**Background**

Survey and inspection crews want to fly small sensors and samples over ground that is slow to cross on foot. They need a pilot-flown FPV quadcopter of the 13-inch propeller class. It needs tall landing gear, a forward camera and room for a payload underneath.

**Goals**

- Carry 1 kg on the crews' own mounts, which clip to two parallel 8 mm round bars at 60 mm centres.
- Leave a space 200 by 200 mm and 140 mm high under the craft for that payload.
- Also carry a closed container for samples up to 25 mm across and 85 mm long.
- Hover for 21 minutes without payload.
- Give at least twice the loaded weight in thrust.
- Send a live picture over 2 km, hold position, and land by itself if the link is lost.
- Accept a second battery.

**Constraints**

- Take-off mass with payload under 4 kg.
- Within 850 by 850 mm and 330 mm high with the propellers on, so that it travels ready to fly.
- The crews' cameras are 19 mm wide, with M2 threads in their sides. The pilot sets the tilt by hand, from 5 degrees down to 20 up.
- Spare packs and chargers use XT90 and XT60 connectors, with plus at the square end.
- The main disconnect must lie outside the propeller discs.
- Flown in dry weather only, but often left standing in summer sun.
- 200 craft a year. Factory cost is to stay under €1,200, with tooling spread over two years.
- The maker is a small-series workshop with machining, sheet cutting, printing and electronics assembly. Moulding, casting, forging, pressing, bending, hardening and coating are bought from job shops nearby.

**Design reasoning**

**What the craft must lift and survive**

I allow 2.65 kg for the craft, so it takes off at 3.65 kg and weighs 36 N. Twice that is 72 N, and I size each rotor for 20 N, 80 N in all.

- Arm: 20 N up at its tip.
- Payload bars: full thrust loads 1 kg with 80 / 3.65 = 22 N.
- Landing gear: 9.0 N a foot when it stands loaded, and a multiple of that on a hard landing.

**Layout around the payload space**

| Choice | Taken | Alternative | Why it loses |
|---|---|---|---|
| Arms | fixed | folding | Fixed arms with 330 mm propellers sweep 738 by 712 mm, inside the 850 limit. Hinges would add cost and play |
| Arm section | flat bar, 16 by 8 mm | round tube | A tube is stiffer for its weight, but needs clamps at the body, the motor and the brace |
| Battery | on the deck | under the body | A 39 mm pack and a 49 mm container ring, stacked under a plate at 221 mm, leave 133 mm, short of 140. Beside the ring, the 68 mm wide pack does not fit between the bars |
| Landing gear | arches under the side braces | legs from the body | The body is 93 mm wide, so its legs would have to reach out over the 200 mm payload space, which makes them longer and loads their roots more |

Motor centres are 408 mm apart across the craft and 382 mm along it, so the discs clear each other by 78 and 52 mm. The arches stand 233 mm apart inside, 226 mm at the aerial clips, and the skids that join their feet 234 mm. The lowest point over that space, the container's ring, is 164 mm above the floor.

**Arms that one drawing covers**

Each arm lies between a 3 mm aluminium bottom plate and a 3 mm laminate deck. A stud, a screw and a dowel hold its root. All four are the same piece, turned over at two corners. Four braces join them 111 mm inboard of the motors and keep the frame square, and the side braces also carry the gear.

Where the root starts to widen, the stress is 20 N × 221 mm / 171 mm³ = 26 MPa, which even phenolic laminate bears. Stiffness decides. With phenolic's modulus of about 7.5 GPa and 228 mm free, the tip would rise about 15 mm at full thrust, and disturb control and picture. So arms, deck and braces are carbon laminate, about eight times as stiff, and the tip moves about 2 mm. That costs more. The top plate, arches and cheeks carry no rotor's thrust to the body and stay phenolic.

**Rotor drives**

| Per rotor | Needed | Given |
|---|---|---|
| Torque, empty hover | 0.11 N m | 0.30 N m continuous |
| Torque, full thrust | 0.35 N m | 0.45 N m peak |
| Speed, full thrust | 8,400 rpm | 550 rpm/V × 18 V × 0.85 = 8,400 rpm, from a low pack |

The propeller sits straight on the motor, with no gearing. Full thrust is above the continuous rating, so it is for short bursts. A low pack gives 18 V, and perhaps 15% of the speed is lost under load. At 400 rpm/V the motors would stay below 7,200 rpm there and lift 59 N at most, so the winding is 550 rpm/V. A full pack could then drive the rotors past the 20 N that the arms are sized for, so the speed controller holds them to 8,400 rpm.

I buy wound stators and build the motors round them. The phase wires can then leave under a bridge in the base, straight into the arm's sleeve. Whole bought motors remain the fallback on cost. Thrust pulls the shaft up, and its end screw carries the load through the lower bearing to a shoulder in the base. A wave washer preloads the pair with 15 N.

**Battery, heat and wiring**

Six 4.8 Ah cells give 107 Wh. Hover takes an estimated 274 W, so 88% of the pack lasts 107 × 0.88 / 274 = 0.34 h.

The speed controller lies on a silicone pad that insulates it from the bottom plate, which is its heat sink. Motor wires run in sleeves on the arms to keyed plugs at the roots. The pack's XT90 is the main switch and stands in the open bay behind the case. A second XT90 feeds the power module, for the second pack. Each input has an ideal diode: with none on the main pack's, a fuller second pack would charge it unchecked. An XT60 charges the cells.

The satellite receiver and compass sit at the tail, away from the power module. The pack's leads, though, loop within 50 mm of the compass.

Carbon blocks radio, so the control aerials run under the front arms only as screened cable. Their bare ends are clipped to the front legs of the phenolic arches, more than 70 mm below the carbon. Carbon also conducts: insulating tape on both faces of the deck keeps it from the boards, the nearer of which is 1.2 mm away. The arms' root ends, 2 mm from the speed controller's edge, are taped too.

**Payload bars, container and camera**

The bars are 8 mm tubes, held in rubber by hangers 88 mm apart. With 11 N on one bar at mid-span, the stress is 242 N mm / 34 mm³ = 7 MPa. The bars also pass through the arches.

The container is 33 mm across inside at its narrowest, in the lid, and about 100 mm long inside. The camera turns between two cheeks, and four M2 screws hold its tilt by friction.

**Pieces and processes at 200 a year**

| Pieces | Material | Process | What it asks of the shape |
|---|---|---|---|
| Arms, deck, braces | carbon fibre laminate | routed | flat, with rounded inside corners |
| Top plate, arches, cheeks | phenolic laminate | routed | flat, with rounded inside corners |
| Bars, skids | phenolic laminate tube | sawn | plain lengths |
| Bottom plate, brace clamps, battery floor | aluminium 6061-T6 | laser cut, anodised | flat; dowel seats reamed |
| Standoffs | aluminium 6061-T6 | turned | round, tapped at both ends |
| Motor base, bell cap | aluminium 7075-T6 | turned, then milled | bearing and shaft seats on one axis |
| Flux ring; shaft | mild steel; stainless steel 420 | turned; the shaft hardened and ground | round |
| Propellers | PA6-GF30 | injection moulded | draft, cored hub |
| Feet; bar caps | foam; EPDM | moulded | a bore that releases |
| Hangers, cradle, tail and plug mounts | PETG | printed | a flat face to print on; in hangers and cradle, layers along the load |
| Battery case | ASA, for the sun | printed on its roof | open underneath |
| Container and lid | acetal | turned | threaded |

Moulds go only to propellers, feet and caps, at 800 of each a year with both propeller hands together. Printing, turning and cutting spare the other plastic and rubber parts a mould.

**Order of assembly and service**

1. Build the motors and fit them to the arms.
2. Fit the bottom plate with its studs, power module and speed controller, then tape the arms' root ends and lay on the arms.
3. Tape the deck and lay it on, plug in the motors, then fit the hangers and flight controller.
4. Screw on the braces; hang the video unit and container; fit arches, bars and skids; clip the control aerials to the arches.
5. Fit the camera, tail and top plate, then slide in the pack.
6. Fit the propellers, then plug in the pack.

To change the pack, pull the plug, release the charging lead's tie, undo four screws and slide the pack out to the left. A propeller comes off with one nut.

**Check against the brief**

| Target | Verdict |
|---|---|
| 1 kg on 8 mm bars at 60 mm | Met for strength: 7 MPa in the bars, of about 100 for phenolic, and 11 N × 9 mm / 21 mm³ = 5 MPa in a printed hanger, of about 45 for PETG. Mounts must clip beside the container's ring and pass below the container; clips thicker than 5 mm need it taken out. That stays open until the crews give their clips' size: for thicker ones the ring must hang lower, and 24 mm is free for that |
| Space 200 × 200 × 140 mm | Met: 233 mm between arches, 226 mm at the aerial clips, 234 mm between skids, 164 mm high |
| Container 25 × 85 mm | Met: 33 mm across at the narrowest, 100 mm long |
| Hover 21 min | Missed as drawn: 107 × 0.88 / 274 × 60 = 20.6 min on paper. The weight of fuse and link brings it to about 20, so the pack must grow, and hover is then to be tested |
| Thrust twice loaded weight | To be tested. On paper it is 80 / 36 = 2.2, and at 4 kg still 80 / 39.2 = 2.04. A low pack gives it too, if no more than 15% is lost under load: 550 × 18 × 0.85 = 8,400 rpm. A bench test must show that thrust at 18 V, and that pack, plugs and speed controller bear the current, about 4 × 0.35 N m × 880 rad/s / (0.85 × 18 V) = 80 A from the pack |
| Under 4 kg loaded | Not shown yet: 3.65 kg rests on my allowance, and becomes 3.9 kg if the cells weigh 100 g each. The craft has to be weighed, and again with the larger pack, which brings it close to 4 kg |
| 850 × 850 × 330 mm | Met: 738 × 712 × 288 mm |
| Camera 19 mm, tilt 5 down to 20 up | Met: 10 down to 25 up |
| Picture over 2 km | To be tested; the video unit is rated for 2.5 km, but its aerial ends about 25 mm from the carbon deck, which may cost range. If it does, the aerial must stand farther out |
| Hold position, land on lost link | To be tested. Before that, the field of the pack's leads at the compass has to be worked out; if it turns the heading, the compass must move away or the leads be twisted together |
| Second battery; XT90 and XT60 | Connectors met, with plus at the square end. Second battery missed as drawn, and still to be tested: its plug and a strap are there, but there is no room beside the container, where the bars leave 52 mm for a 68 mm pack. It must hang below, on a carrier clipped to the bars, which can be drawn once the larger pack's size is known. It counts as payload |
| Disconnect outside the discs | Met with one pack, by more than 50 mm. Missed with a second: it keeps the craft live, and its plug lies under a propeller's disc. A pull-out XT90 link in the leads from power module to speed controller must cut both packs. It goes beside the module, clear of the discs, as the main plug fills the open bay; its holder and the way of its leads have to be worked out |
| Dry weather, summer sun | Dry use met, with open motors; sun to be tested. PETG softens at 70 to 80 °C, which black parts can come near, so any mount that sags must be printed in ASA like the case |
| €1,200 | Not costed. Every piece and bought unit has to be priced before release, with the moulds spread over 400 craft. One arm drawing and printed small parts serve it; carbon sheet for the frame does not |

Weak spots I accept or must settle:

- **Cells.** I count on 62 g cells of 675 Wh/L that also give 48 A. Such cells more often weigh about 100 g and are larger. Ordinary cells of this size would give about 13 minutes. Even with the light ones hover falls about half a minute short, and fuse and link add perhaps 0.05 kg and cost as much again, so the pack needs more capacity and a larger case. At 4 kg loaded, 21 minutes take 274 × (3.0 / 2.65)^1.5 × 0.35 / 0.88 = 131 Wh: in 100 g cells that is 0.37 kg more and breaks the limit, in 80 g cells 0.22 kg more. Samples must show 80 g or less.
- **Loaded flight.** I expect about 13 minutes, but it may be nearer 8 until measured.
- **Hard landings.** Standing loaded, a side brace sees 9.0 N × 63 mm / 16.8 mm³ = 34 MPa at its gear screw. Three times that would near the strength of phenolic, so the side braces are carbon too, which is several times as strong. A drop test has to show that they hold.
- **No fuse in the main leads.** Nothing in the pack can cut the drives in flight, but a short there is unprotected. The pack needs a fuse in its plus lead, next to the cells, with a rating worked out so that a short blows it and full thrust never does. The case has no room for it, so it has to come with the larger pack.

Not yet in the model that follows:

- Before release: insulating tape on the deck and the arms' root ends, pack fuse, link for both packs, a larger pack of proven cells, and the second pack's carrier.

design.py (build123d, millimetres) builds the pieces and their assembly, and ends with product, the parts list, where each made piece names the folder of its shop programs. Its other words: bodies: what moves as one, the first standing still; joins: how the copies of a body hold; joints: a tree, each at 0 in the pose drawn; holds_by: the pair that keeps a setting, or hand, or load; stops: copies that meet at the end of a range; cables: drawn only; order: each copy with the way it comes from, and how far; show: about six seconds of the product at work; carries: the load of its use; yearly: how many are made in a year; spec: the ratings, loads, sizes and flows of such a product; drives: what moves each axis; tools: tool points with their payload; balances: it walks, flies, swims or balances. Part 1 of 3:

FILE: design.py
"""13-inch camera and payload quadcopter on a braced plate frame, with tall landing gear. The nose is toward -y."""
import math

from build123d import *


# ---------------------------------------------------------------- materials and fasteners
CARBON, PHENOLIC = "carbon fibre laminate", "phenolic laminate"
BRASS = "brass C360"
M3_CLEAR, M3_LOOSE, M4_CLEAR, M2_CLEAR = 3.2, 3.4, 4.3, 2.2
M3_CORE = 2.5
PRESS_NUT_HOLE, PRESS_NUT_D, PRESS_NUT_H = 4.2, 5.56, 1.5  # broaching nut M3 for laminate
CLINCH_D, CLINCH_H, CLINCH_SHANK = 6.3, 1.5, 0.9  # clinch nut M3 for aluminium, in the same hole
STUD_D, STUD_L, DOWEL_D, DOWEL_L, DOWEL_CLEAR = 3, 20, 3, 10, 3.1
DOWEL_SEAT = 2.98  # reamed: a press fit for the ISO 2338 m6 dowel
INSERT_D, INSERT_L, INSERT_HOLE_L = 4, 5, 8  # brass insert M3
SINK_D = 6.8  # countersink for ISO 10642 M3
LEAD_IN = 0.3

# ---------------------------------------------------------------- axes
MOTOR_X, MOTOR_Y, ARM_ANGLE = 204, 191, 42
# name, side in x, side in y, sense seen from above, angle of the blades
ROTORS = [("front right", -1, -1, 1, 132), ("rear right", -1, 1, -1, 49), ("rear left", 1, 1, 1, 127), ("front left", 1, -1, -1, 49)]
CORNERS = [(sx, sy) for _, sx, sy, _, _ in ROTORS]
SIDES = (-1, 1)

# ---------------------------------------------------------------- levels
ARM_Z, ARM_T = 224, 8
PLATE_T, TOP_T, BRACE_T, CLAMP_T = 3, 2.5, 4, 2.5
STANDOFF_D, STANDOFF_L, STANDOFF_THREAD, STANDOFF_DRILL, STANDOFF_BREAK = 5, 47, 8, 10.5, 0.2
BOTTOM_Z = ARM_Z - PLATE_T
MIDDLE_Z = ARM_Z + ARM_T
DECK_Z = MIDDLE_Z + PLATE_T
TOP_Z = DECK_Z + STANDOFF_L
BRACE_Z = ARM_Z - BRACE_T

# ---------------------------------------------------------------- arms: x outward from the motor's axis
ARM_W, ARM_L = 16, 248
ROOT_W, ROOT_L = 23, 18
ROOT_DOWEL = (-243, -5.5)  # with the post stud, it locates the arm and holds it up until the deck is on
LUG_AT, LUG_W, LUG_L = -111, 29, 18
LUG_HOLES = [(LUG_AT + along, across) for along in (-4, 4) for across in (-10, 10)]
MOTOR_PCD, PAD_LOBE_R, PAD_R, PAD_HOLE = 30, 6.5, 17, 10  # four M4 on a 30 circle
SLEEVE_W, SLEEVE_H, SLEEVE_WALL, SLEEVE_FROM, SLEEVE_TO = 11, 6.5, 0.7, -194.5, -26
MR30, MOTOR_PLUG_AT, MOTOR_PLUG_L, MOTOR_SOCKET_L, MOTOR_NOSE_L, TAPE_T = (11.3, 5.3), -211, 16, 9, 5, 1.1  # MR30 three-pole plug, in line with the sleeve
WIRE_D, WIRE_PITCH = 2.8, 2.9  # 16 AWG
TIE_W, TIE_T, TAIL_TIE_AT, NOSE_TIE_AT = 3.6, 1, (-215, -131), (-197, -182, -131)
WRAP_L, WRAP_T = 10, 0.7
CLIP_AT, CLIP_LEAN, CLIP, AERIAL_D = (104, 130), 24, (7, 8, 3.5), 2  # on the arches' front legs, y and z: phenolic, and clear of the frame's carbon

# ---------------------------------------------------------------- body plates: half outlines as x, y, corner radius
POST, NOSE_POST, TAIL_POST, ROOT_BOLT = (23, 38), (25, -89), (15, 99), (35, 30)
STACK = 30.5  # flight stack pattern, M3
TOP_EDGE = [(7.5, -92, 7), (7.5, -100, 1), (21, -100, 5), (29, -92, 5), (29, -86, 5), (25.3, -81, 5), (25.3, -45, 6), (27, -41, 5), (27, -35, 5), (23.3, -29, 6),
            (23.3, 29, 6), (27, 35, 5), (27, 41, 5), (23.5, 47, 8), (21, 84, 20), (19, 96, 8), (19, 103, 3.5), (11.5, 103, 3), (8, 90, 7)]
NOSE_SLOT_Y, NOSE_SLOT = -65, (30, 8)
TAIL_WINDOW = [(0, 43, 2), (7, 51, 3), (3.8, 74, 3)]
CROSS_Y, CROSS_SLOT, CROSS_EYE = 84, (14, 1.6), (7, 4.4)
SIDE_NOTCH = [(30, -12.5, 2), (19.5, -12.5, 3), (19.5, 12.5, 3), (30, 12.5, 2)]  # air for the speed controller, room for its leads and the USB plug
MIDDLE_EDGE = [(22.5, -102, 5), (29.5, -93, 5), (29.5, -85, 5), (26, -80, 5), (26, -54, 8), (30, -45, 8), (40, -34, 5), (40, -27, 5), (30, -19, 6), *SIDE_NOTCH,
               (30, 19, 6), (40, 27, 5), (40, 34, 5), (30, 45, 8), (27, 61, 8), (21, 69, 8), (19.5, 100, 20), (18, 123, 3)]
PHASE_SLOT_Y, PHASE_SLOT = 29, (39, 13)  # lets the motor sockets through
PLUG_SLOT_Y, PLUG_SLOT = 65, (23, 21, 2)  # for the main plug
RADIO_SLOT_Y, VIDEO_SLOT_Y, TAIL_SLOT_Y, RADIO_SLOT = -45, 45, 98, (14, 10)
SLOT_R, LINER_W, LINER_GRIP = 3, 1.5, 0.2  # rubber liners keep the cables off the laminate's edges
BOTTOM_EDGE = [(27, -45, 5), (40, -34, 5), (40, -26, 4), (30, -18, 5), (30, 18, 5), (40, 26, 4), (40, 34, 5), (27, 45, 5)]
BOTTOM_TONGUE = [(-30, 18, 2), (-30, 10, 2), (-53, 10, 3), (-53, -19, 3), (-40, -19, 2)]  # carries the power module and the strap

# ---------------------------------------------------------------- braces
BRACE_W, BRACE_GAP = 9.5, 0.2
SIDE_BRACE_X, REAR_BRACE_Y, FRONT_BRACE_Y = 116, 117.5, 106  # inner edges
SIDE_FLARE, SIDE_TIP = 58, (136, 116)
REAR_FLARE, REAR_TIP = 62, (121, 135)
FRONT_FLARE, FRONT_TIP = 66, (118, 133)
SIDE_WINDOW = [(121, 57.5, 1.3), (130, 99, 1.5), (121, 97, 1.5)]
REAR_WINDOW = [(73.5, 122, 1.3), (106, 122, 1.5), (106, 128.6, 1.5)]
FRONT_WINDOW = [(79, 111, 1.5), (101, 111, 1.5), (104, 122, 1.5)]

# ---------------------------------------------------------------- landing gear: y, z, corner radius
ARCH_X, ARCH_T, HORN_Y = SIDE_BRACE_X + BRACE_W / 2, 8, 44
TUBE_D, TUBE_WALL, SKID_HOLE, RAIL_HOLE = 8, 1, 8.2, 8.3
SKID_Y, SKID_L = 121, 340
RAIL_Y, RAIL_Z, RAIL_L = 30, 199, 300  # payload rails, 8 mm at 60 centres
FOOT_D, FOOT_L, FOOT_GROOVES, FOOT_GROOVE_W, FOOT_GROOVE_DEEP, FOOT_GRIP = 20, 55, (22, 39), 4, 1.5, 1
SKID_Z = FOOT_D / 2
ARCH_EDGE = [(37, 211, 4), (37, BRACE_Z, 0), (50, BRACE_Z, 1), (50, 209, 6), (83, 185, 45), (100, 151, 150), (128.5, 90, 170), (127.5, 3, 3),
             (114.5, 3, 3), (116.5, 86, 150), (92, 144, 2.5), (88.3, 144.8, 2), (81, 160.7, 45), (40, 193, 100)]
ARCH_POCKET, ARCH_POCKET_DEEP = [(44, 207, 3), (77, 182, 20), (82, 170, 3), (76, 168.5, 3), (55, 184.5, 60), (39, 193, 3)], 2.5
ARCH_DIMPLE, ARCH_DIMPLE_D = (85.5, 161), 5
ARCH_EYE_Z, ARCH_EYE_D = 202, 9
ARCH_SEAM, ARCH_SEAM_W, ARCH_SEAM_DEEP = [(89.5, 142.5), (103.5, 150.5)], 1, 0.3  # across the knee
BARREL_D, BARREL_L, BARREL_Z, BARREL_HOLE, ARCH_SCREW_HOLE_L = 6, 7, 213, 6.1, 12  # cross dowel M3, put in from the inner face
RAIL_CAP_D, RAIL_CAP_L, RAIL_CAP_END, RUBBER_GRIP = 10.4, 12, 2, 0.4
HANGER_FROM, HANGER_W, HANGER_D, HANGER_HEAD, HANGER_WEB, BUSH_D = 4.5, 9, 13.6, (10, 5.5), 6, 10.6

# ---------------------------------------------------------------- motor, 4114 outrunner: z from the arm's top
BEARING_BORE, BEARING_D, BEARING_W, BALL_D = 6, 13, 5, 2  # 686
STATOR_D, STATOR_H, STATOR_BORE, STATOR_Z, YOKE_D, TEETH, TOOTH_W, SHOE_T, SHOE_ARC = 41, 14, 17, 9, 23, 12, 3.2, 1.4, 24
COIL_FROM, COIL_TO, COIL_END, COIL_BANDS = 12.2, 18.5, 2, 4
STATOR_TOP = STATOR_Z + STATOR_H
BASE_D, BASE_T, BASE_LEG_W, BASE_HUB_D, BASE_BORE, LOWER_BEARING_Z = 39, 6, 8, 20, 10, 1
BRIDGE_FROM, WIRE_TUNNEL = 16.8, (9.6, 4.2)  # a bridge between two legs keeps the phase wires down, 1.3 under the bell at the least
GLUE_GAP, BEARING_GAP = 0.04, 0.02  # the lower outer ring is set in retaining compound; the upper one slides
JOURNAL_D, SLIDE_D = 6.005, 5.995  # k5 in the upper bearing, g5 below it
SPACER_BORE, SPACER_D, SHAFT_SHORT = 6.1, 8, 0.3  # the end screw clamps both inner rings and the spacer against the shaft's collar
WAVE_D, WAVE_BORE, WAVE_T, WAVE_H = 12.6, 10, 0.2, 0.8  # wave washer at its working height, where it preloads the bearings with 15 N
RETAINER_D, RETAINER_T = 8, 1  # bears on the inner ring only
AIR_GAP, MAGNETS, MAGNET_T, MAGNET_ARC = 0.3, 14, 1.4, 20
FINGER_H, MAGNET_PLAY = 2, 0.3  # fingers on the cap space the magnets; the play is in degrees
BELL_D, BELL_Z, RING_TOP = 48, 5.5, 25
RING_BORE = STATOR_D + 2 * (AIR_GAP + MAGNET_T)  # leaves a wall of 1.8, which carries the magnets' flux under 1.7 T
SEAT_Z, SEAT_D, CAP_RIM_Z, CAP_RIM_BREAK, CAP_ROOF_Z, CAP_ROOF_R, CAP_SKIRT_R = 31, 20, 26.6, 0.6, 26, 18, 21.1
SPOKES, SPOKE_W, WINDOW_FROM, WINDOW_TO, WINDOW_R, FLUTE_D, FLUTE_DEEP = 6, 3.8, 11, 21, 1.6, 2, 0.5
WINDOW_BREAK = 0.5
SERRATIONS, SERRATION_FROM, SERRATION_DEEP = 12, 5, 0.3  # they bite into the propeller's hub
COLLAR_D, CAP_PRESS, SPIGOT_TOP, SHAFT_TOP = 8, 0.03, 42, 55
PROP_BORE, PROP_SEAT_D, PROP_THREAD, PROP_PITCH, PROP_LEAD = 6, 5.97, 5, 0.8, 0.8  # 6 mm propeller seat with a cone that leads the hub on, M5 nut
RELIEF_D, RELIEF_W, END_THREAD, END_DRILL, CENTRE_D = 3.8, 1.6, 7, 9.5, 2

# ---------------------------------------------------------------- propeller 13 x 6
HUB_D, HUB_H, HUB_DRAFT, BLADE_Z = 20, 13, 1, 5.5
HUB_CORES, HUB_CORE_D, HUB_CORE_R, HUB_CORE_DEEP = 6, 3.6, 6.5, 10
PITCH, STEEPEST, EDGE_LAND = 152, 0.46, 0.95
# radius, leading edge, trailing edge, thickness
BLADE = [(7, 6.5, 6.5, 4.4), (20, 8.5, 8.8, 4.4), (35, 11, 12.7, 4), (50, 12.4, 15, 3.5), (66, 12.8, 14.8, 3), (83, 12.6, 13.4, 2.6), (99, 12, 11.6, 2.2),
         (116, 11.2, 9.7, 1.9), (132, 10, 7.7, 1.6), (146, 8.6, 5.7, 1.4), (157, 7.3, 4.3, 1.3), (162.5, 6, 3.2, 1.2), (165, 3.6, 1.4, 1.1)]

# ---------------------------------------------------------------- battery
CASE_EDGE = [(25, -55, 4), (34, -40, 6), (34, -31, 6), (30.5, -22, 8), (30.5, 22, 8), (34, 31, 6), (34, 40, 6), (25, 55, 4)]
CASE_L, CASE_H, CASE_SHOULDER = 110, 39, 2.5
CASE_Z = TOP_Z - CASE_H
FLOOR_T, ROOF_T, ROOF_INSERT_L, ROOF_HOLE_L = 1, 5, 4, 4.2  # the top plate's four middle screws hold the pack; without them it slides out toward +x
FILM_T, FILM_PLAY = 0.25, 0.4  # insulates the cells from the floor
FLOOR_PEG, FLOOR_PEG_D, FLOOR_PEG_HOLE = (31.5, 35.5), 2.4, 2.8
BAY_EDGE = [(26.9, -49.5, 0.5), (29, -46, 3), (29, 45.4, 3), (24.2, 53.5, 1)]  # flat walls
CELLS, VOLTS, CELL_T, CELL_L, CELL_H, CELL_TAB, CELL_Y = 6, 22.2, 8.7, 93, 32.5, 2, -49
CELL_FOAM = (88, CELL_H, 3)  # on each side; it gives way as the cells swell by up to 9%
TAB_BOARD = (50, 1.6, 32)
MAIN_LEAD_D, CHARGE_LEAD_D, XT90_PITCH, XT60_PITCH = 4.5, 4, 10.9, 7.2
MAIN_PORT_Z, CHARGE_PORT_Z, PORT_SLOT_W, PORT_GROMMET = 29.5, 22.5, 17, (24, CELL_H, 5)  # the slot is open to the rim, so the case goes on over the leads
PAD_D, PAD_AT, PAD_PEG_D, PAD_HOLE_D = 12, (20, 49), 4, 4.2  # hard rests under the case's end walls keep it 2 off the flight stack
BEEPER_D, BEEPER_H = 28, 9.5
BEEPER_Y, BEEPER_WALL, BEEPER_LEG, BEEPER_SCREW = -55.3, 1.6, (8, 9, 10), (10, -60)  # its bracket stands on the deck, and stays when the pack is changed

# ---------------------------------------------------------------- boards
BOARD_T, FC_T, BOARD_HOLE, GROMMET_D = 1.6, 1.2, 4, 6
ESC_EDGE = [(12.2, -30.4, 2), (27, -14, 2), (27, 14, 2), (12.2, 30.4, 2)]
ESC_LIFT, PHASE_PAD_X, PHASE_PAD_Y, SUPPLY_PAD, SENSE_PAD = 2.2, (11.5, 7, 2.5), 27.4, (-23, 8), (-24, 0)
GAP_PAD_T = 2.5  # heat-conducting silicone, 3 W/m K: it insulates the speed controller from the aluminium bottom plate, which is its heat sink
FC_W, FC_R, FC_LIFT, FC_PLUG_X, FC_HARNESS_Y = 39, 3, 1.2, 5.2, -5.6
TALL_SQUEEZE, SHORT_SQUEEZE = 0.5, 0.4  # of the grommets: by each of the two plates, and by the stack nuts
ESC_Z, FC_Z = ARM_Z + ESC_LIFT, DECK_Z + FC_LIFT

# ---------------------------------------------------------------- camera: y, z from its pivot
CAMERA_Y, CAMERA_Z, CAMERA_W = NOSE_POST[1], DECK_Z + STANDOFF_L / 2, 19  # 19 mm FPV camera mount, M2
CAMERA_SIDE = [(-9, -17, 3), (13, -17, 1), (17, -13, 1), (17, 13, 1), (13, 17, 1), (-9, 17, 3)]
LENS_D, LENS_FROM, LENS_TO = 29, 11.5, 23
TILT, LOCK_R, NYLON_T = (-10, 25), 10, 0.3
CHEEK_T, TAB_W, TAB_SLOT = 2, 5.5, (7, 2.1)
CHEEK_H = STANDOFF_L + 0.1  # taller than the standoffs, so that the plates nip its shoulders
CHEEK_EDGE = [(21, 11, 2), (16, 16, 2), (5, 16, 1.5), (5, CHEEK_H / 2, 0)]
CHEEK_NOSE = [(-5, CHEEK_H / 2, 0), (-5, 15, 2), (-10, 6, 12)]

# ---------------------------------------------------------------- tail
TAIL_X, TAIL_END, TAIL_EAR, TAIL_WALL, TAIL_H, TAIL_SOCKET_D = 17.5, 123, 2.5, 3, 44, 8.6
TAIL_SHELF, TAIL_SLOT, TAIL_EYE = 10, (116, 23, 14, 3), (107, 27, 3.5)
BRACKET_Y, BRACKET_W, BRACKET_T, GPS_Y, GPS_W = 118, 24.5, 3.2, 136.5, 21
AIR_UNIT, AIR_X, AIR_Y, AIR_PATTERN, AIR_PATTERN_Y = (70, 54, 40), 4, 90, 20, TAIL_SLOT_Y  # 20 x 20 pattern, M3
AIR_SPACER, AIR_SPACER_FLATS, AIR_SPACER_THREAD = 15, 5.5, 6
AIR_VENTS, AIR_VENT, AIR_VENT_AT, AIR_VENT_PITCH = 6, (9, 1.2), (29, 92), 3
AIR_SEAM, AIR_RIM, AIR_END_CAP = 0.6, 3, 9
AERIAL_AT = (30, 76)
RADIO, RADIO_Y = (12, 20, 4), -64

# ---------------------------------------------------------------- power module, plugs, strap, canister
MODULE_X, MODULE, MODULE_NOSE, MODULE_SCREWS, MODULE_THREAD = -37, (15, 20, 14), (16, 19, 12), (-40.5, -48.5), 8
XT90, XT60, SHEATH_L, SHEATH_TAPER, PLUG_STEP, PLUG_BAND, PLUG_GRIP = (20.8, 10.2), (15.5, 8), 9, (1, 0.2), 0.3, 7, 0.02
PLUG_L, SOCKET_L, SOCKET_NOSE, CHARGE_L = 21, 10, 9, 15
AUX_AT, AUX_TURN, CHARGE_AT, PLUG_ROLL = (-127, 24), 12, (-69, 116), 45  # both plugs lean on a brace
MARKER_D, MARKER_L = 5.5, 10  # the sleeve that marks the plus lead
MAIN_MOUTH, MAIN_SLOPE = (0, 73.5, 242), 45  # the main plug stands in the open bay behind the pack, where a hand reaches it from both sides
HOLDER_W, HOLDER_FROM, HOLDER_H, HOLDER_SCREW, HOLDER_GAP, HOLDER_LIP = 39, 56, 12.5, (15.5, 64), 0.1, 1.6
STRAP_AT, STRAP_L, STRAP_W, STRAP_T, STRAP_DROP = (-46, -13.5), 61, 14, 1.5, 6
STRAP_ROLL_AT, STRAP_ROLL_D, STRAP_CORE_D = (-34, -17.8), 24, 5  # the strap is 400 long: it is doubled under its screw, and its tail is rolled up
CAN_D, CAN_L, CAN_Z, CAN_ROUND = 44, 90, 188.5, 7
CAN_BORE, CAN_FLOOR, CAN_CORNER, CAN_THREAD, CAN_PITCH, CAN_THREAD_L = 38.4, 3, 3, 40, 1.5, 12
LID_L, LID_SPIGOT, LID_BORE, LID_ROUND, LID_RELIEF, LID_NECK, LID_DISH, LID_FLOOR = 18, 10, 33, 4, 3, 37.8, (32, 1.5), 3
CRADLE_W, CRADLE_WALL, CRADLE_BAR, CRADLE_SCREW_Y, CRADLE_LUG, CRADLE_SLIT, CRADLE_CLAMP_Y = 12, 2.5, 5, 38, 5.5, 1.5, -28.5

BOTTOM = (Align.CENTER, Align.CENTER, Align.MIN)
TOP = (Align.CENTER, Align.CENTER, Align.MAX)


# ================================================================ helpers
def polar(radius, angle):
    return radius * math.cos(math.radians(angle)), radius * math.sin(math.radians(angle))


def on_arm(along, across):
    """A point of the rear left arm, in the frame's x and y."""
    (ax, ay), (bx, by) = polar(along, ARM_ANGLE), polar(across, ARM_ANGLE + 90)
    return MOTOR_X + ax + bx, MOTOR_Y + ay + by


def in_arm(x, y):
    """A point of the frame, along and across the rear left arm."""
    c, s = polar(1, ARM_ANGLE)
    return (x - MOTOR_X) * c + (y - MOTOR_Y) * s, (y - MOTOR_Y) * c - (x - MOTOR_X) * s


def pair(x, y):
    return [(-x, y), (x, y)]


def four(x, y):
    return [(sx * x, sy * y) for sx, sy in CORNERS]


def flip_x(corners):
    return [(-x, y, r) for x, y, r in reversed(corners)]


def flip_y(corners):
    return [(x, -y, r) for x, y, r in reversed(corners)]


def both_sides(half):
    return half + flip_x([c for c in half if c[0]])


def outline(corners, plane=Plane.XY):
    """A closed sketch through corners (x, y, radius)."""
    bends = []
    for before, (x, y, r), after in zip(corners[-1:] + corners[:-1], corners, corners[1:] + corners[:1]):
        at = Vector(x, y)
        back, ahead = (Vector(*before[:2]) - at).normalized(), (Vector(*after[:2]) - at).normalized()
        half = math.radians(back.get_angle(ahead)) / 2
        crown = at + (back + ahead).normalized() * (r / math.sin(half) - r) if r else None
        bends.append((at + back * (r / math.tan(half)), crown, at + ahead * (r / math.tan(half))))
    with BuildSketch(plane) as sketch:
        with BuildLine():
            for (start, crown, end), (following, _, _) in zip(bends, bends[1:] + bends[:1]):
                if crown:
                    ThreePointArc(start, crown, end)
                if (following - end).length > 1e-6:
                    Line(end, following)
        make_face()
    return sketch.sketch


def section(corners):
    """The half section (radius, z, corner radius) of a round piece about z."""
    return outline([(*c, 0)[:3] for c in corners], Plane.XZ)


def holes(places, d):
    with BuildSketch() as sketch:
        with Locations(*places):
            Circle(d / 2)
    return sketch.sketch


def sector(inner, outer, angle):
    """A piece of a ring, centred on +x."""
    with BuildSketch() as sketch:
        Circle(outer)
        Circle(inner, mode=Mode.SUBTRACT)
        Polygon((0, 0), polar(2 * outer, -angle / 2), polar(2 * outer, angle / 2), align=None, mode=Mode.INTERSECT)
    return sketch.sketch


MOTOR_HOLES = [polar(MOTOR_PCD / 2, 45 + 90 * k) for k in range(4)]
POSTS, STANDOFFS = four(*POST), pair(*NOSE_POST) + pair(*TAIL_POST)
DOWELS = four(*on_arm(*ROOT_DOWEL))
STACK_HOLES = four(STACK / 2, STACK / 2)
AIR_HOLES = [(x, AIR_PATTERN_Y + y) for x, y in four(AIR_PATTERN / 2, AIR_PATTERN / 2)]
CHEEK_X = (CAMERA_W + CHEEK_T) / 2
CRADLE_HOLES = [(0, s * CRADLE_SCREW_Y) for s in SIDES]
RADIO_SLOTS = (RADIO_SLOT_Y, VIDEO_SLOT_Y, TAIL_SLOT_Y)


# ================================================================ frame
def make_arm():
    edge = [(-10, ARM_W / 2, 0), (LUG_AT + LUG_L, ARM_W / 2, 8), (LUG_AT + LUG_L / 2, LUG_W / 2, 5), (LUG_AT - LUG_L / 2, LUG_W / 2, 5), (LUG_AT - LUG_L + 2, ARM_W / 2, 4),
            (-ARM_L + ROOT_L + 9, ARM_W / 2, 8), (-ARM_L + ROOT_L, ROOT_W / 2, 6), (-ARM_L, ROOT_W / 2, 3)]
    with BuildPart() as arm:
        with BuildSketch() as plan:
            add(outline(edge + flip_y(edge)))
            Circle(PAD_R)
            with Locations(*MOTOR_HOLES):
                Circle(PAD_LOBE_R)
            fillet([v for v in plan.vertices() if abs(math.hypot(v.X, v.Y) - PAD_R) < 0.01 and v.X > -PAD_R / 2], 4)
            fillet([v for v in plan.vertices() if -2 * PAD_R < v.X < -PAD_R / 2 and abs(abs(v.Y) - ARM_W / 2) < 0.01], 6)
            Circle(PAD_HOLE / 2, mode=Mode.SUBTRACT)
            add(holes(MOTOR_HOLES, M4_CLEAR), mode=Mode.SUBTRACT)
            add(holes(LUG_HOLES, PRESS_NUT_HOLE), mode=Mode.SUBTRACT)
            add(holes([in_arm(*POST), in_arm(*ROOT_BOLT)], M3_CLEAR), mode=Mode.SUBTRACT)
            add(holes([ROOT_DOWEL], DOWEL_CLEAR), mode=Mode.SUBTRACT)
        extrude(amount=ARM_T)
    return arm.part


def tab_slots():
    with BuildSketch() as sketch:
        with Locations(*pair(CHEEK_X, CAMERA_Y)):
            SlotOverall(*TAB_SLOT, rotation=90)
    return sketch.sketch


def make_top_plate():
    with BuildPart() as plate:
        with BuildSketch() as plan:
            add(outline(both_sides(TOP_EDGE)))
            with Locations((0, NOSE_SLOT_Y)):
                SlotOverall(*NOSE_SLOT, rotation=90, mode=Mode.SUBTRACT)
            add(outline(both_sides(TAIL_WINDOW)), mode=Mode.SUBTRACT)
            with Locations((0, CROSS_Y)):
                SlotOverall(*CROSS_SLOT, mode=Mode.SUBTRACT)
                SlotOverall(*CROSS_EYE, rotation=90, mode=Mode.SUBTRACT)
            add(tab_slots(), mode=Mode.SUBTRACT)
            add(holes(POSTS + STANDOFFS, M3_CLEAR), mode=Mode.SUBTRACT)
        extrude(amount=TOP_T)
    return plate.part


def make_middle_plate():
    with BuildPart() as plate:
        with BuildSketch():
            add(outline(both_sides(MIDDLE_EDGE)))
            with Locations(*[(0, s * PHASE_SLOT_Y) for s in SIDES]):
                RectangleRounded(*PHASE_SLOT, SLOT_R, mode=Mode.SUBTRACT)
            with Locations(*[(0, y) for y in RADIO_SLOTS]):
                RectangleRounded(*RADIO_SLOT, SLOT_R, mode=Mode.SUBTRACT)
            with Locations((0, PLUG_SLOT_Y)):
                RectangleRounded(*PLUG_SLOT, mode=Mode.SUBTRACT)
            add(tab_slots(), mode=Mode.SUBTRACT)
            add(holes(POSTS + STANDOFFS + STACK_HOLES + AIR_HOLES + pair(*HOLDER_SCREW) + pair(*BEEPER_SCREW), M3_CLEAR), mode=Mode.SUBTRACT)
            add(holes(four(*PAD_AT), PAD_HOLE_D), mode=Mode.SUBTRACT)
        extrude(amount=PLATE_T)
        with Locations(*[(x, y, PLATE_T) for x, y in four(*ROOT_BOLT)]):
            CounterSinkHole(M3_CLEAR / 2, SINK_D / 2, counter_sink_angle=90)
    return plate.part


def liner(slot):
    with BuildPart() as ring:
        with BuildSketch():
            RectangleRounded(*(side + LINER_GRIP for side in slot), SLOT_R + LINER_GRIP / 2)
            RectangleRounded(*(side - 2 * LINER_W for side in slot), SLOT_R - LINER_W, mode=Mode.SUBTRACT)
        extrude(amount=PLATE_T)
    return ring.part


def make_phase_liner():
    return liner(PHASE_SLOT)


def make_radio_liner():
    return liner(RADIO_SLOT)


BOTTOM_HOLES = [(POSTS + STACK_HOLES, STUD_D), (DOWELS, DOWEL_SEAT), ([(x, 0) for x in MODULE_SCREWS], M3_CLEAR), (four(*ROOT_BOLT) + CRADLE_HOLES + [STRAP_AT], PRESS_NUT_HOLE)]


def make_bottom_plate():
    left = flip_x(BOTTOM_EDGE)
    with BuildPart() as plate:
        with BuildSketch():
            add(outline(BOTTOM_EDGE + left[:3] + BOTTOM_TONGUE + left[-2:]))
            for places, d in BOTTOM_HOLES:
                add(holes(places, d), mode=Mode.SUBTRACT)
        extrude(amount=PLATE_T)
    return plate.part


def brace(inner, flare, tip, window, side):
    """A flat bar between two arms, mitred on their centre lines: side 1 runs along x, side -1 along y."""
    swap = (lambda x, y, r=0: (x, y, r)) if side > 0 else (lambda x, y, r=0: (y, x, r))
    end = lambda along: swap(*on_arm(along, side * BRACE_GAP))[:2]
    (u0, v0), (u1, v1) = end(0), end(-ARM_L)
    heel = u0 + (inner - v0) * (u1 - u0) / (v1 - v0)
    toe = [(*end(LUG_AT + LUG_L / 2 + 5), 0.5), (*swap(*tip)[:2], 3), (flare, inner + BRACE_W, 40)]
    if heel > end(LUG_AT - LUG_L / 2)[0]:  # the bar lies outside the lug, and its end steps in to it
        half = [(end(LUG_AT - LUG_L / 2)[0] - 8, inner, 3), (*end(LUG_AT - LUG_L / 2), 0.5), *toe]
    else:
        half = [(heel, inner, 1), *toe]
    cut = [swap(*c) for c in window]
    bolts = [swap(*on_arm(*h))[:2] for h in LUG_HOLES if h[1] * side > 0]
    with BuildSketch() as plan:
        add(outline(both_sides(half)))
        for corners in (cut, flip_x(cut)):
            add(outline(corners), mode=Mode.SUBTRACT)
        add(holes([p for bolt in bolts for p in pair(*bolt)], M3_CLEAR), mode=Mode.SUBTRACT)
    return plan.sketch


def make_side_brace():
    with BuildPart() as bar:
        extrude(brace(SIDE_BRACE_X, SIDE_FLARE, SIDE_TIP, SIDE_WINDOW, -1), BRACE_T, dir=(0, 0, 1))
        extrude(holes(pair(HORN_Y, ARCH_X), M3_CLEAR), BRACE_T, mode=Mode.SUBTRACT)
    return bar.part


def make_rear_brace():
    with BuildPart() as bar:
        extrude(brace(REAR_BRACE_Y, REAR_FLARE, REAR_TIP, REAR_WINDOW, 1), BRACE_T, dir=(0, 0, 1))
    return bar.part


def make_front_brace():
    with BuildPart() as bar:
        extrude(brace(FRONT_BRACE_Y, FRONT_FLARE, FRONT_TIP, FRONT_WINDOW, 1), BRACE_T, dir=(0, 0, 1))
    return bar.part


def make_brace_clamp():
    with BuildPart() as clamp:
        with BuildSketch():
            RectangleRounded(LUG_L, LUG_W, 4)
            add(holes([(along - LUG_AT, across) for along, across in LUG_HOLES], M3_LOOSE), mode=Mode.SUBTRACT)
        extrude(amount=CLAMP_T)
    return clamp.part


def make_standoff():
    with BuildPart() as post:
        Cylinder(STANDOFF_D / 2, STANDOFF_L, align=BOTTOM)
        chamfer(post.edges().filter_by(GeomType.CIRCLE), STANDOFF_BREAK)
        for end in (Plane.XY.rotated((180, 0, 0)), Plane.XY.offset(STANDOFF_L)):
            with Locations(end):
                Hole(3 / 2, STANDOFF_THREAD)
                Hole(M3_CORE / 2, STANDOFF_DRILL)
    return post.part


# ================================================================ landing gear
ARCH_SEAMS = [[(s * y, z) for y, z in ARCH_SEAM] for s in SIDES]


def make_leg_arch():
    """Lies flat with its inner face up: x is the craft's y, y its height."""
    with BuildPart() as arch:
        with BuildSketch():
            add(outline(both_sides(ARCH_EDGE)))
            add(holes(pair(SKID_Y, SKID_Z), SKID_HOLE), mode=Mode.SUBTRACT)
            add(holes(pair(RAIL_Y, RAIL_Z), RAIL_HOLE), mode=Mode.SUBTRACT)
            add(holes([(0, ARCH_EYE_Z)], ARCH_EYE_D), mode=Mode.SUBTRACT)
        extrude(amount=ARCH_T)
        for level in (0, ARCH_T - ARCH_POCKET_DEEP):
            with BuildSketch(Plane.XY.offset(level)):
                add(outline(ARCH_POCKET))
                add(outline(flip_x(ARCH_POCKET)))
                add(holes(pair(*ARCH_DIMPLE), ARCH_DIMPLE_D))
            extrude(amount=ARCH_POCKET_DEEP, mode=Mode.SUBTRACT)
        for level in (0, ARCH_T - ARCH_SEAM_DEEP):
            with BuildSketch(Plane.XY.offset(level)):
                for ends in ARCH_SEAMS:
                    SlotCenterPoint(Vector(ends[0]) / 2 + Vector(ends[1]) / 2, ends[1], ARCH_SEAM_W)
            extrude(amount=ARCH_SEAM_DEEP, mode=Mode.SUBTRACT)
        with Locations(*[(*at, ARCH_T) for at in pair(HORN_Y, BARREL_Z)]):
            Hole(BARREL_HOLE / 2, BARREL_L)
        with Locations(*[Plane((s * HORN_Y, BRACE_Z, ARCH_T / 2), z_dir=(0, 1, 0)) for s in SIDES]):
            Hole(M3_CLEAR / 2, ARCH_SCREW_HOLE_L)
    return arch.part


def tube(outside, bore, length):
    with BuildPart() as piece:
        with BuildSketch(Plane.YZ):
            Circle(outside / 2)
            Circle(bore / 2, mode=Mode.SUBTRACT)
        extrude(amount=length / 2, both=True)
    return piece.part


def make_skid():
    return tube(TUBE_D, TUBE_D - 2 * TUBE_WALL, SKID_L)


def make_rail():
    return tube(TUBE_D, TUBE_D - 2 * TUBE_WALL, RAIL_L)


def make_rail_bush():
    return tube(BUSH_D, TUBE_D - RUBBER_GRIP, HANGER_W)


FOOT_X = ARCH_X + ARCH_T / 2
FOOT_BORE_L = SKID_L / 2 - FOOT_X + 0.5


def make_foot():
    r, bore = FOOT_D / 2, (TUBE_D - FOOT_GRIP) / 2
    grooves = [c for z in FOOT_GROOVES for c in ((r, z - FOOT_GROOVE_W / 2, 0.6), (r - FOOT_GROOVE_DEEP, z - FOOT_GROOVE_W / 2 + 0.5, 0.5),
                                                 (r - FOOT_GROOVE_DEEP, z + FOOT_GROOVE_W / 2 - 0.5, 0.5), (r, z + FOOT_GROOVE_W / 2, 0.6))]
    with BuildPart() as foot:
        revolve(section([(0, FOOT_BORE_L), (bore - 0.2, FOOT_BORE_L), (bore + 0.2, 0), (r, 0, 1), *grooves, (r, FOOT_L, 4), (0, FOOT_L)]), Axis.Z)
    return foot.part


def make_rail_cap():
    bore, deep = (TUBE_D - RUBBER_GRIP) / 2, RAIL_CAP_L - RAIL_CAP_END
    with BuildPart() as cap:
        revolve(section([(0, deep), (bore - 0.05, deep), (bore + 0.05, 0), (RAIL_CAP_D / 2, 0), (RAIL_CAP_D / 2 - 0.12, RAIL_CAP_L, 1.2), (0, RAIL_CAP_L)]), Axis.Z)
    return cap.part


def make_rail_hanger():
    """Sits over the root screw's clinch nut, which alone clamps the arm; a second nut on the screw's end holds the hanger."""
    drop = BOTTOM_Z - RAIL_Z
    with BuildPart() as hanger:
        with BuildSketch(Plane.YZ.offset(HANGER_FROM)):
            with Locations((0, -drop / 2)):
                Rectangle(HANGER_WEB, drop)
            with Locations((0, -drop)):
                Circle(HANGER_D / 2)
                Circle((BUSH_D - RUBBER_GRIP) / 2, mode=Mode.SUBTRACT)
        extrude(amount=HANGER_W)
        with BuildSketch(Plane.YZ.offset(HANGER_FROM + HANGER_W)):
            Rectangle(*HANGER_HEAD, align=(Align.CENTER, Align.MAX))
        extrude(amount=-(HANGER_FROM + HANGER_W + HANGER_HEAD[0] / 2))
        CounterBoreHole(M3_LOOSE / 2, CLINCH_D / 2 + 0.2, CLINCH_H + 0.2)
    return hanger.part


# ================================================================ motor
UPPER_BEARING_Z = STATOR_TOP - BEARING_W
COLUMN_D, BEARING_SEAT = STATOR_BORE - GLUE_GAP, BEARING_D + BEARING_GAP
SPIGOT_D, FINGER_Z = RING_BORE - GLUE_GAP, STATOR_TOP - FINGER_H
SPACER_Z, WAVE_Z, SHAFT_Z = LOWER_BEARING_Z + BEARING_W, UPPER_BEARING_Z - WAVE_H, LOWER_BEARING_Z + SHAFT_SHORT
SPACER_L = UPPER_BEARING_Z - SPACER_Z


BASE_REACH, BASE_WAIST = BASE_D / 2 - 0.3, BASE_HUB_D / 2 + 0.5


def wire_window():
    with BuildSketch() as window:
        add(sector(BASE_WAIST, BRIDGE_FROM, 90), rotation=180)
        for turn in (45, 135):
            Rectangle(BASE_D, BASE_LEG_W, rotation=turn, mode=Mode.SUBTRACT)
        fillet(window.vertices(), WINDOW_R)
    return window.sketch


def base_plan():
    """The base's four legs, and toward -x the bridge under which the phase wires leave."""
    with BuildSketch() as plan:
        Circle(BASE_WAIST)
        for turn in (45, 135):
            SlotOverall(2 * BASE_REACH, BASE_LEG_W, rotation=turn)
        fillet([v for v in plan.vertices() if abs(math.hypot(v.X, v.Y) - BASE_WAIST) < 0.01 and min(abs(v.X), abs(v.Y)) > 0.01], 3.5)
        add(sector(BASE_WAIST - 1, BASE_REACH, 90), rotation=180)
        add(wire_window(), mode=Mode.SUBTRACT)
    return plan.sketch


def make_motor_base():
    seat, c = BEARING_SEAT / 2, LEAD_IN
    with BuildPart() as base:
        extrude(base_plan(), BASE_T)
        revolve(section([(0, BASE_T), (BASE_HUB_D / 2, BASE_T), (BASE_HUB_D / 2, STATOR_Z), (COLUMN_D / 2, STATOR_Z), (COLUMN_D / 2, STATOR_TOP - c),
                         (COLUMN_D / 2 - c, STATOR_TOP), (0, STATOR_TOP)]), Axis.Z)
        revolve(section([(0, 0), (seat + c, 0), (seat, c), (seat, SPACER_Z), (BASE_BORE / 2, SPACER_Z), (BASE_BORE / 2, WAVE_Z),
                         (seat, WAVE_Z), (seat, STATOR_TOP - c), (seat + c, STATOR_TOP), (0, STATOR_TOP)]), Axis.Z, mode=Mode.SUBTRACT)
        with BuildSketch(Plane.YZ.offset(-BASE_D / 2)):
            Rectangle(*WIRE_TUNNEL, align=(Align.CENTER, Align.MIN))
        extrude(amount=BASE_D / 2 - BRIDGE_FROM + WINDOW_R, mode=Mode.SUBTRACT)
        extrude(holes(MOTOR_HOLES, 4), BASE_T, mode=Mode.SUBTRACT)
    return base.part


def make_stator():
    with BuildPart() as stack:
        with BuildSketch(Plane.XY.offset(STATOR_Z)):
            Circle(YOKE_D / 2)
            with PolarLocations(0, TEETH):
                Rectangle(STATOR_D / 2 - SHOE_T / 2, TOOTH_W, align=(Align.MIN, Align.CENTER))
                add(sector(STATOR_D / 2 - SHOE_T, STATOR_D / 2, SHOE_ARC))
            Circle(STATOR_BORE / 2, mode=Mode.SUBTRACT)
        extrude(amount=STATOR_H)
    return stack.part


def make_winding():
    band = (COIL_TO - COIL_FROM) / COIL_BANDS
    with BuildPart() as coil:
        for k in range(COIL_BANDS):
            r = COIL_FROM + k * band
            with BuildSketch(Plane((r, 0, STATOR_Z + STATOR_H / 2), (0, 1, 0), (1, 0, 0))):
                RectangleRounded(2 * r * math.tan(math.pi / TEETH) - 0.5, STATOR_H + 2 * COIL_END - 0.6 * (k % 2), 2)
                Rectangle(TOOTH_W, STATOR_H, mode=Mode.SUBTRACT)
            extrude(amount=band)
    with BuildPart() as winding:
        with PolarLocations(0, TEETH):
            add(coil.part)
        with BuildSketch(Plane.XY.offset(STATOR_Z - COIL_END + 0.4)):  # the wires that link the coils
            Circle(COIL_FROM + 0.8)
            Circle(COIL_FROM - 1, mode=Mode.SUBTRACT)
        extrude(amount=1)
    return winding.part


def make_magnet():
    with BuildPart() as magnet:
        extrude(sector(RING_BORE / 2 - MAGNET_T, RING_BORE / 2 - GLUE_GAP / 2, MAGNET_ARC), STATOR_H)
    return magnet.part


def make_flux_ring():
    inner, outer, c = RING_BORE / 2, BELL_D / 2, LEAD_IN
    with BuildPart() as ring:
        revolve(section([(inner, BELL_Z + c), (inner + c, BELL_Z), (outer - c, BELL_Z), (outer, BELL_Z + c), (outer, RING_TOP), (inner + c, RING_TOP), (inner, RING_TOP - c)]), Axis.Z)
    return ring.part


def cap_window():
    with BuildSketch() as window:
        add(sector(WINDOW_FROM, WINDOW_TO, 360 / SPOKES))
        for s in SIDES:
            Rectangle(BELL_D, SPOKE_W, rotation=s * 180 / SPOKES, mode=Mode.SUBTRACT)
        fillet(window.vertices(), WINDOW_R)
    return window.sketch


CAP_INSIDE = [(CAP_ROOF_R, CAP_ROOF_Z), (CAP_SKIRT_R, RING_TOP), (CAP_SKIRT_R, FINGER_Z)]
CAP_SPIGOT = [(SPIGOT_D / 2 - LEAD_IN, FINGER_Z), (SPIGOT_D / 2, FINGER_Z + LEAD_IN), (SPIGOT_D / 2, RING_TOP), (BELL_D / 2, RING_TOP)]
CAP_CONE = [(BELL_D / 2, CAP_RIM_Z - CAP_RIM_BREAK), (BELL_D / 2 - CAP_RIM_BREAK, CAP_RIM_Z), (SEAT_D / 2, SEAT_Z)]


def cone_height(radius):
    (r0, z0), (r1, z1) = CAP_CONE[1:]
    return z0 + (radius - r0) * (z1 - z0) / (r1 - r0)


def flute_centre(radius):
    """Radius and height of the middle of the round flute that runs down each spoke."""
    return radius, cone_height(radius) + FLUTE_D / 2 - FLUTE_DEEP


FLUTE = [flute_centre(WINDOW_FROM + 1), flute_centre(BELL_D / 2 + 0.5)]
SERRATION = [(r, SEAT_Z + FLUTE_D / 2 - SERRATION_DEEP) for r in (SERRATION_FROM, SEAT_D / 2 + 1.5)]


def groove(ends):
    """A round groove along +x, from one (radius, z) of its middle to the other."""
    start, end = (Vector(r, 0, z) for r, z in ends)
    r, long = FLUTE_D / 2, (end - start).length
    with BuildPart() as rod:
        revolve(section([(0, -r), (r, -r, r), (r, long), (0, long)]), Axis.Z)
    return Plane(start, x_dir=(end - start).cross(Vector(0, 1, 0)), z_dir=end - start) * rod.part


def make_bell_cap():
    flute, serration = groove(FLUTE), groove(SERRATION)
    with BuildPart() as cap:
        revolve(section([(BEARING_BORE / 2, CAP_ROOF_Z), *CAP_INSIDE, *CAP_SPIGOT, *CAP_CONE, (BEARING_BORE / 2, SEAT_Z)]), Axis.Z)
        with BuildSketch(Plane.XY.offset(STATOR_TOP)):
            with PolarLocations(0, SPOKES):
                add(cap_window())
        extrude(amount=SEAT_Z, mode=Mode.SUBTRACT)
        cone = cap.faces().filter_by(GeomType.CONE).sort_by(SortBy.AREA)[-1]
        chamfer([e for e in cone.edges() if WINDOW_FROM - 0.1 < math.hypot((e @ 0.5).X, (e @ 0.5).Y) < WINDOW_TO + 0.1], WINDOW_BREAK)
        with BuildSketch(Plane.XY.offset(FINGER_Z)):
            with PolarLocations(0, MAGNETS):
                add(sector(WINDOW_TO, BELL_D / 2, MAGNET_ARC + MAGNET_PLAY))
        extrude(amount=FINGER_H, mode=Mode.SUBTRACT)
        with PolarLocations(0, SPOKES, start_angle=180 / SPOKES):
            add(flute, mode=Mode.SUBTRACT)
        with PolarLocations(0, SERRATIONS, start_angle=180 / SERRATIONS):
            add(serration, mode=Mode.SUBTRACT)
    return cap.part


def make_motor_shaft():
    r, c, seat, thread = SLIDE_D / 2, LEAD_IN, (BEARING_BORE + CAP_PRESS) / 2, PROP_THREAD / 2
    with BuildPart() as shaft:
        revolve(section([(0, SHAFT_Z), (r - c, SHAFT_Z), (r, SHAFT_Z + c), (r, UPPER_BEARING_Z), (JOURNAL_D / 2, UPPER_BEARING_Z), (JOURNAL_D / 2, STATOR_TOP),
                         (COLLAR_D / 2, STATOR_TOP), (COLLAR_D / 2, CAP_ROOF_Z), (seat, CAP_ROOF_Z), (seat, SEAT_Z - 0.5), (PROP_SEAT_D / 2, SEAT_Z - 0.5),
                         (PROP_SEAT_D / 2, SPIGOT_TOP - PROP_LEAD), (thread, SPIGOT_TOP), (RELIEF_D / 2, SPIGOT_TOP),
                         (RELIEF_D / 2, SPIGOT_TOP + RELIEF_W), (thread, SPIGOT_TOP + RELIEF_W), (thread, SHAFT_TOP - 0.6), (thread - 0.6, SHAFT_TOP),
                         (CENTRE_D / 2, SHAFT_TOP), (0, SHAFT_TOP - CENTRE_D / 2 / math.tan(math.radians(30)))]), Axis.Z)
        with Locations(Plane((0, 0, SHAFT_Z), z_dir=(0, 0, -1))):
            Hole(3 / 2, END_THREAD)
            Hole(M3_CORE / 2, END_DRILL)
    return shaft.part


def make_shaft_washer():
    return washer(M3_CLEAR, RETAINER_D, RETAINER_T)


def make_bearing_spacer():
    return washer(SPACER_BORE, SPACER_D, SPACER_L)


def make_wave_washer():
    rise, turns = (WAVE_H - WAVE_T) / 2, range(0, 360, 10)
    rims = [Edge.make_spline([(*polar(d / 2, turn), rise + polar(rise, 3 * turn)[0]) for turn in turns], periodic=True) for d in (WAVE_BORE, WAVE_D)]
    with BuildPart() as spring:
        extrude(Face.make_surface_from_curves(*rims), WAVE_T, dir=(0, 0, 1))
    return spring.part


def bearing_ring(bore, outside, balls, mode):
    with BuildPart() as ring:
        Cylinder(outside / 2, BEARING_W, align=BOTTOM)
        Hole(bore / 2)
        chamfer([e for e in ring.edges().filter_by(GeomType.CIRCLE) if round(2 * e.radius, 1) in (BEARING_BORE, BEARING_D)], LEAD_IN)
        with Locations((0, 0, BEARING_W / 2)):
            Torus((BEARING_BORE + BEARING_D) / 4, balls / 2, mode=mode)
    return ring.part


def make_bearing_inner():
    return bearing_ring(BEARING_BORE, 8.2, BALL_D + 0.1, Mode.SUBTRACT)


def make_bearing_outer():
    return bearing_ring(8.6, BEARING_D, BALL_D, Mode.ADD)


# ================================================================ propellers
def blade_slope(radius):
    return min(PITCH / (2 * math.pi * radius), STEEPEST)


def aerofoil(radius, lead, trail, thick, sense):
    """The blade's section at that radius on +x; it leads toward +y if sense is 1."""
    chord, rise = lead + trail, (thick - EDGE_LAND) / 0.75
    point = lambda back, up: (sense * (lead - back * chord), BLADE_Z + (lead - back * chord) * blade_slope(radius) + up)
    with BuildSketch(Plane.YZ.offset(radius)) as foil:
        with BuildLine():
            for land, belly in ((EDGE_LAND / 2, 0.85 * rise), (-EDGE_LAND / 2, -0.15 * rise)):
                Bezier(point(0, land), point(0.08, land + belly), point(0.5, land + belly), point(1, land))
            for back in (0, 1):
                Line(point(back, EDGE_LAND / 2), point(back, -EDGE_LAND / 2))
        make_face()
    return foil.sketch


def hub_cores():
    """The cores that keep the hub's walls even."""
    taper = HUB_CORE_DEEP * math.tan(math.radians(HUB_DRAFT))
    with BuildPart() as pins:
        with PolarLocations(HUB_CORE_R, HUB_CORES):
            Cone(HUB_CORE_D / 2, HUB_CORE_D / 2 - taper, HUB_CORE_DEEP, align=BOTTOM)
    return pins.part


def propeller(sense, holed=True):
    lean = math.tan(math.radians(HUB_DRAFT))
    with BuildPart() as prop:
        blade = loft([aerofoil(*row, sense) for row in BLADE])
        add(blade.rotate(Axis.Z, 180))
        revolve(section([(0, 0), (HUB_D / 2 - BLADE_Z * lean, 0), (HUB_D / 2, BLADE_Z), (HUB_D / 2 - (HUB_H - BLADE_Z) * lean, HUB_H, 0.8), (0, HUB_H)]).rotate(Axis.Z, 90), Axis.Z)
        if holed:
            add(hub_cores(), mode=Mode.SUBTRACT)
            Hole(PROP_BORE / 2)
    return prop.part


def make_propeller_ccw():
    return propeller(1)


def make_propeller_cw():
    return propeller(-1)


# ================================================================ battery
BAY_END, BAY_FLOOR = BAY_EDGE[-1][1], FLOOR_T + FILM_T

def make_battery_case():
    with BuildPart() as case:
        with BuildSketch(Plane.XY.offset(FLOOR_T)):
            add(outline(both_sides(CASE_EDGE)))
        extrude(amount=CASE_H - FLOOR_T)
        chamfer(case.faces().sort_by(Axis.Z)[-1].edges(), CASE_SHOULDER)
        with BuildSketch():
            add(outline(both_sides(BAY_EDGE)))
            with Locations((0, CASE_L / 2)):
                Rectangle(PORT_SLOT_W, 2 * PORT_GROMMET[2])
        extrude(amount=CASE_H - ROOF_T, mode=Mode.SUBTRACT)
        extrude(holes(four(*FLOOR_PEG), FLOOR_PEG_D), FLOOR_T)
        with Locations(*[(*at, CASE_H) for at in POSTS]):
            Hole(INSERT_D / 2, ROOF_HOLE_L)
    return case.part


def make_battery_floor():
    with BuildPart() as floor:
        with BuildSketch():
            add(outline(both_sides(CASE_EDGE)))
            add(holes(four(*FLOOR_PEG), FLOOR_PEG_HOLE), mode=Mode.SUBTRACT)
        extrude(amount=FLOOR_T)
    return floor.part


def make_floor_film():
    with BuildPart() as film:
        with BuildSketch():
            add(outline(both_sides(BAY_EDGE)))
            offset(amount=-FILM_PLAY)
        extrude(amount=FILM_T)
    return film.part


def make_battery_pad():
    with BuildPart() as pad:
        Cylinder(PAD_D / 2, CASE_Z - DECK_Z, align=BOTTOM)
        chamfer(pad.edges().sort_by(Axis.Z)[-1], 1)
        Cylinder(PAD_PEG_D / 2, PLATE_T, align=TOP)
    return pad.part


def make_cell_foam():
    with BuildPart() as foam:
        Box(*CELL_FOAM, align=BOTTOM)
    return foam.part


def make_lead_grommet():
    """Lies flat: y is its height. It closes the case's slot from inside; the leads are bonded in it, and their pull ends on the wall."""
    with BuildPart() as plate:
        with BuildSketch():
            Rectangle(*PORT_GROMMET[:2], align=(Align.CENTER, Align.MIN))
            add(holes(pair(XT90_PITCH / 2, MAIN_PORT_Z - BAY_FLOOR), MAIN_LEAD_D), mode=Mode.SUBTRACT)
            add(holes(pair(XT60_PITCH / 2, CHARGE_PORT_Z - BAY_FLOOR), CHARGE_LEAD_D), mode=Mode.SUBTRACT)
        extrude(amount=PORT_GROMMET[2])
    return plate.part


def make_cell():
    with BuildPart() as cell:
        Box(CELL_T, CELL_L, CELL_H, align=(Align.CENTER, Align.MIN, Align.MIN))
        fillet(cell.edges().filter_by(Axis.Y), 1.5)
        with Locations(*[(0, CELL_L, CELL_H / 2 + s * CELL_H / 4) for s in SIDES]):  # the folded tabs
            Box(2, CELL_TAB, 8, align=(Align.CENTER, Align.MIN, Align.CENTER))
    return cell.part


def make_tab_board():
    with BuildPart() as board:
        Box(*TAB_BOARD, align=(Align.CENTER, Align.MIN, Align.MIN))
        fillet(board.edges().filter_by(Axis.Y), 2)
    return board.part


def make_beeper():
    with BuildPart() as beeper:
        revolve(section([(0, 0), (BEEPER_D / 2, 0), (BEEPER_D / 2, 1.5), (BEEPER_D / 2 - 5, BEEPER_H, 8), (1.5, BEEPER_H), (1.5, BEEPER_H - 2), (0, BEEPER_H - 2)]), Axis.Z)
    return beeper.part


BEEPER_Z = CASE_Z + CASE_H / 2


def make_beeper_bracket():
    """The camera's cable and the beeper's lead pass between its legs."""
    wide, deep, high = BEEPER_LEG
    with BuildPart() as bracket:
        with BuildSketch(Plane.XZ.offset(-BEEPER_Y)):
            Rectangle(BEEPER_D, BEEPER_Z - DECK_Z, align=(Align.CENTER, Align.MIN))
            with Locations((0, BEEPER_Z - DECK_Z)):
                Circle(BEEPER_D / 2)
            Rectangle(BEEPER_D - 2 * wide, high, align=(Align.CENTER, Align.MIN), mode=Mode.SUBTRACT)
        extrude(amount=BEEPER_WALL)
        with Locations(*pair(BEEPER_SCREW[0], BEEPER_Y)):
            Box(wide, deep, high, align=(Align.CENTER, Align.MAX, Align.MIN))
        extrude(holes(pair(*BEEPER_SCREW), INSERT_D), INSERT_HOLE_L, mode=Mode.SUBTRACT)
    return bracket.part


# ================================================================ boards
def make_speed_controller():
    with BuildPart() as board:
        extrude(outline(both_sides(ESC_EDGE)), BOARD_T, dir=(0, 0, 1))
        extrude(holes(STACK_HOLES, BOARD_HOLE), BOARD_T, mode=Mode.SUBTRACT)
    return board.part


def make_gap_pad():
    with BuildPart() as pad:
        extrude(outline(both_sides(ESC_EDGE)), GAP_PAD_T, dir=(0, 0, 1))
        extrude(holes(STACK_HOLES, GROMMET_D + 0.5), GAP_PAD_T, mode=Mode.SUBTRACT)
    return pad.part


def make_flight_controller():
    with BuildPart() as board:
        with BuildSketch():
            RectangleRounded(FC_W, FC_W, FC_R)
            add(holes(STACK_HOLES, BOARD_HOLE), mode=Mode.SUBTRACT)
        extrude(amount=FC_T)
    return board.part


def grommet(below, board, above):
    waist, r = BOARD_HOLE / 2, GROMMET_D / 2
    with BuildPart() as ring:
        revolve(section([(1.55, -below), (r, -below, 0.4), (r, 0), (waist, 0), (waist, board), (r, board), (r, board + above, 0.4), (1.55, board + above)]), Axis.Z)
    return ring.part


def make_tall_grommet():
    return grommet(ESC_LIFT + TALL_SQUEEZE, BOARD_T, ARM_T - ESC_LIFT - BOARD_T + TALL_SQUEEZE)


def make_short_grommet():
    return grommet(FC_LIFT, FC_T, FC_LIFT)


# ================================================================ camera
def make_camera():
    r, front = LENS_D / 2, -CAMERA_SIDE[0][0]
    with BuildPart() as camera:
        extrude(outline(CAMERA_SIDE, Plane.YZ), CAMERA_W / 2, both=True)
        revolve(outline([(0, -front, 0), (CAMERA_W / 2 - 0.5, -front, 0), (CAMERA_W / 2 - 0.5, -LENS_FROM, 0), (r - 1, -LENS_FROM, 0.6), (r - 1, -LENS_TO + 7.5, 0),
                         (r, -LENS_TO + 7, 0), (r, -LENS_TO, 1), (r - 2.5, -LENS_TO, 0), (r - 3.5, -LENS_TO + 3, 0), (0, -LENS_TO + 3, 0)]), Axis.Y)
        with Locations(*[Plane((s * CAMERA_W / 2, y, 0), z_dir=(s, 0, 0)) for s in SIDES for y in (0, LOCK_R)]):
            Hole(2 / 2, 5)
    return camera.part


def make_camera_glass():
    with BuildPart() as glass:
        revolve(outline([(0, -LENS_TO + 3, 0), (LENS_D / 2 - 4, -LENS_TO + 3, 0), (LENS_D / 2 - 7, -LENS_TO + 0.8, 8), (0, -LENS_TO + 0.8, 0)]), Axis.Y)
    return glass.part


def make_camera_cheek():
    """Lies flat: x is the craft's y, y its height. The lock screw's slot limits the tilt."""
    half, play = CHEEK_H / 2, math.degrees((M2_CLEAR - 2) / 2 / LOCK_R)
    upper = CHEEK_EDGE + [(TAB_W / 2, half, 0), (TAB_W / 2, half + TOP_T - 0.2, 0.5), (-TAB_W / 2, half + TOP_T - 0.2, 0.5), (-TAB_W / 2, half, 0)] + CHEEK_NOSE
    with BuildPart() as cheek:
        with BuildSketch():
            add(outline(upper + flip_y(upper)))
            with Locations(*four(TAB_W / 2 + 0.8, half)):  # reliefs, so that the shoulders seat
                Circle(0.8, mode=Mode.SUBTRACT)
            Circle(M2_CLEAR / 2, mode=Mode.SUBTRACT)
            SlotArc(Edge.make_three_point_arc(polar(LOCK_R, play - TILT[1]), polar(LOCK_R, 0), polar(LOCK_R, -play - TILT[0])), M2_CLEAR, mode=Mode.SUBTRACT)
        extrude(amount=CHEEK_T)
    return cheek.part
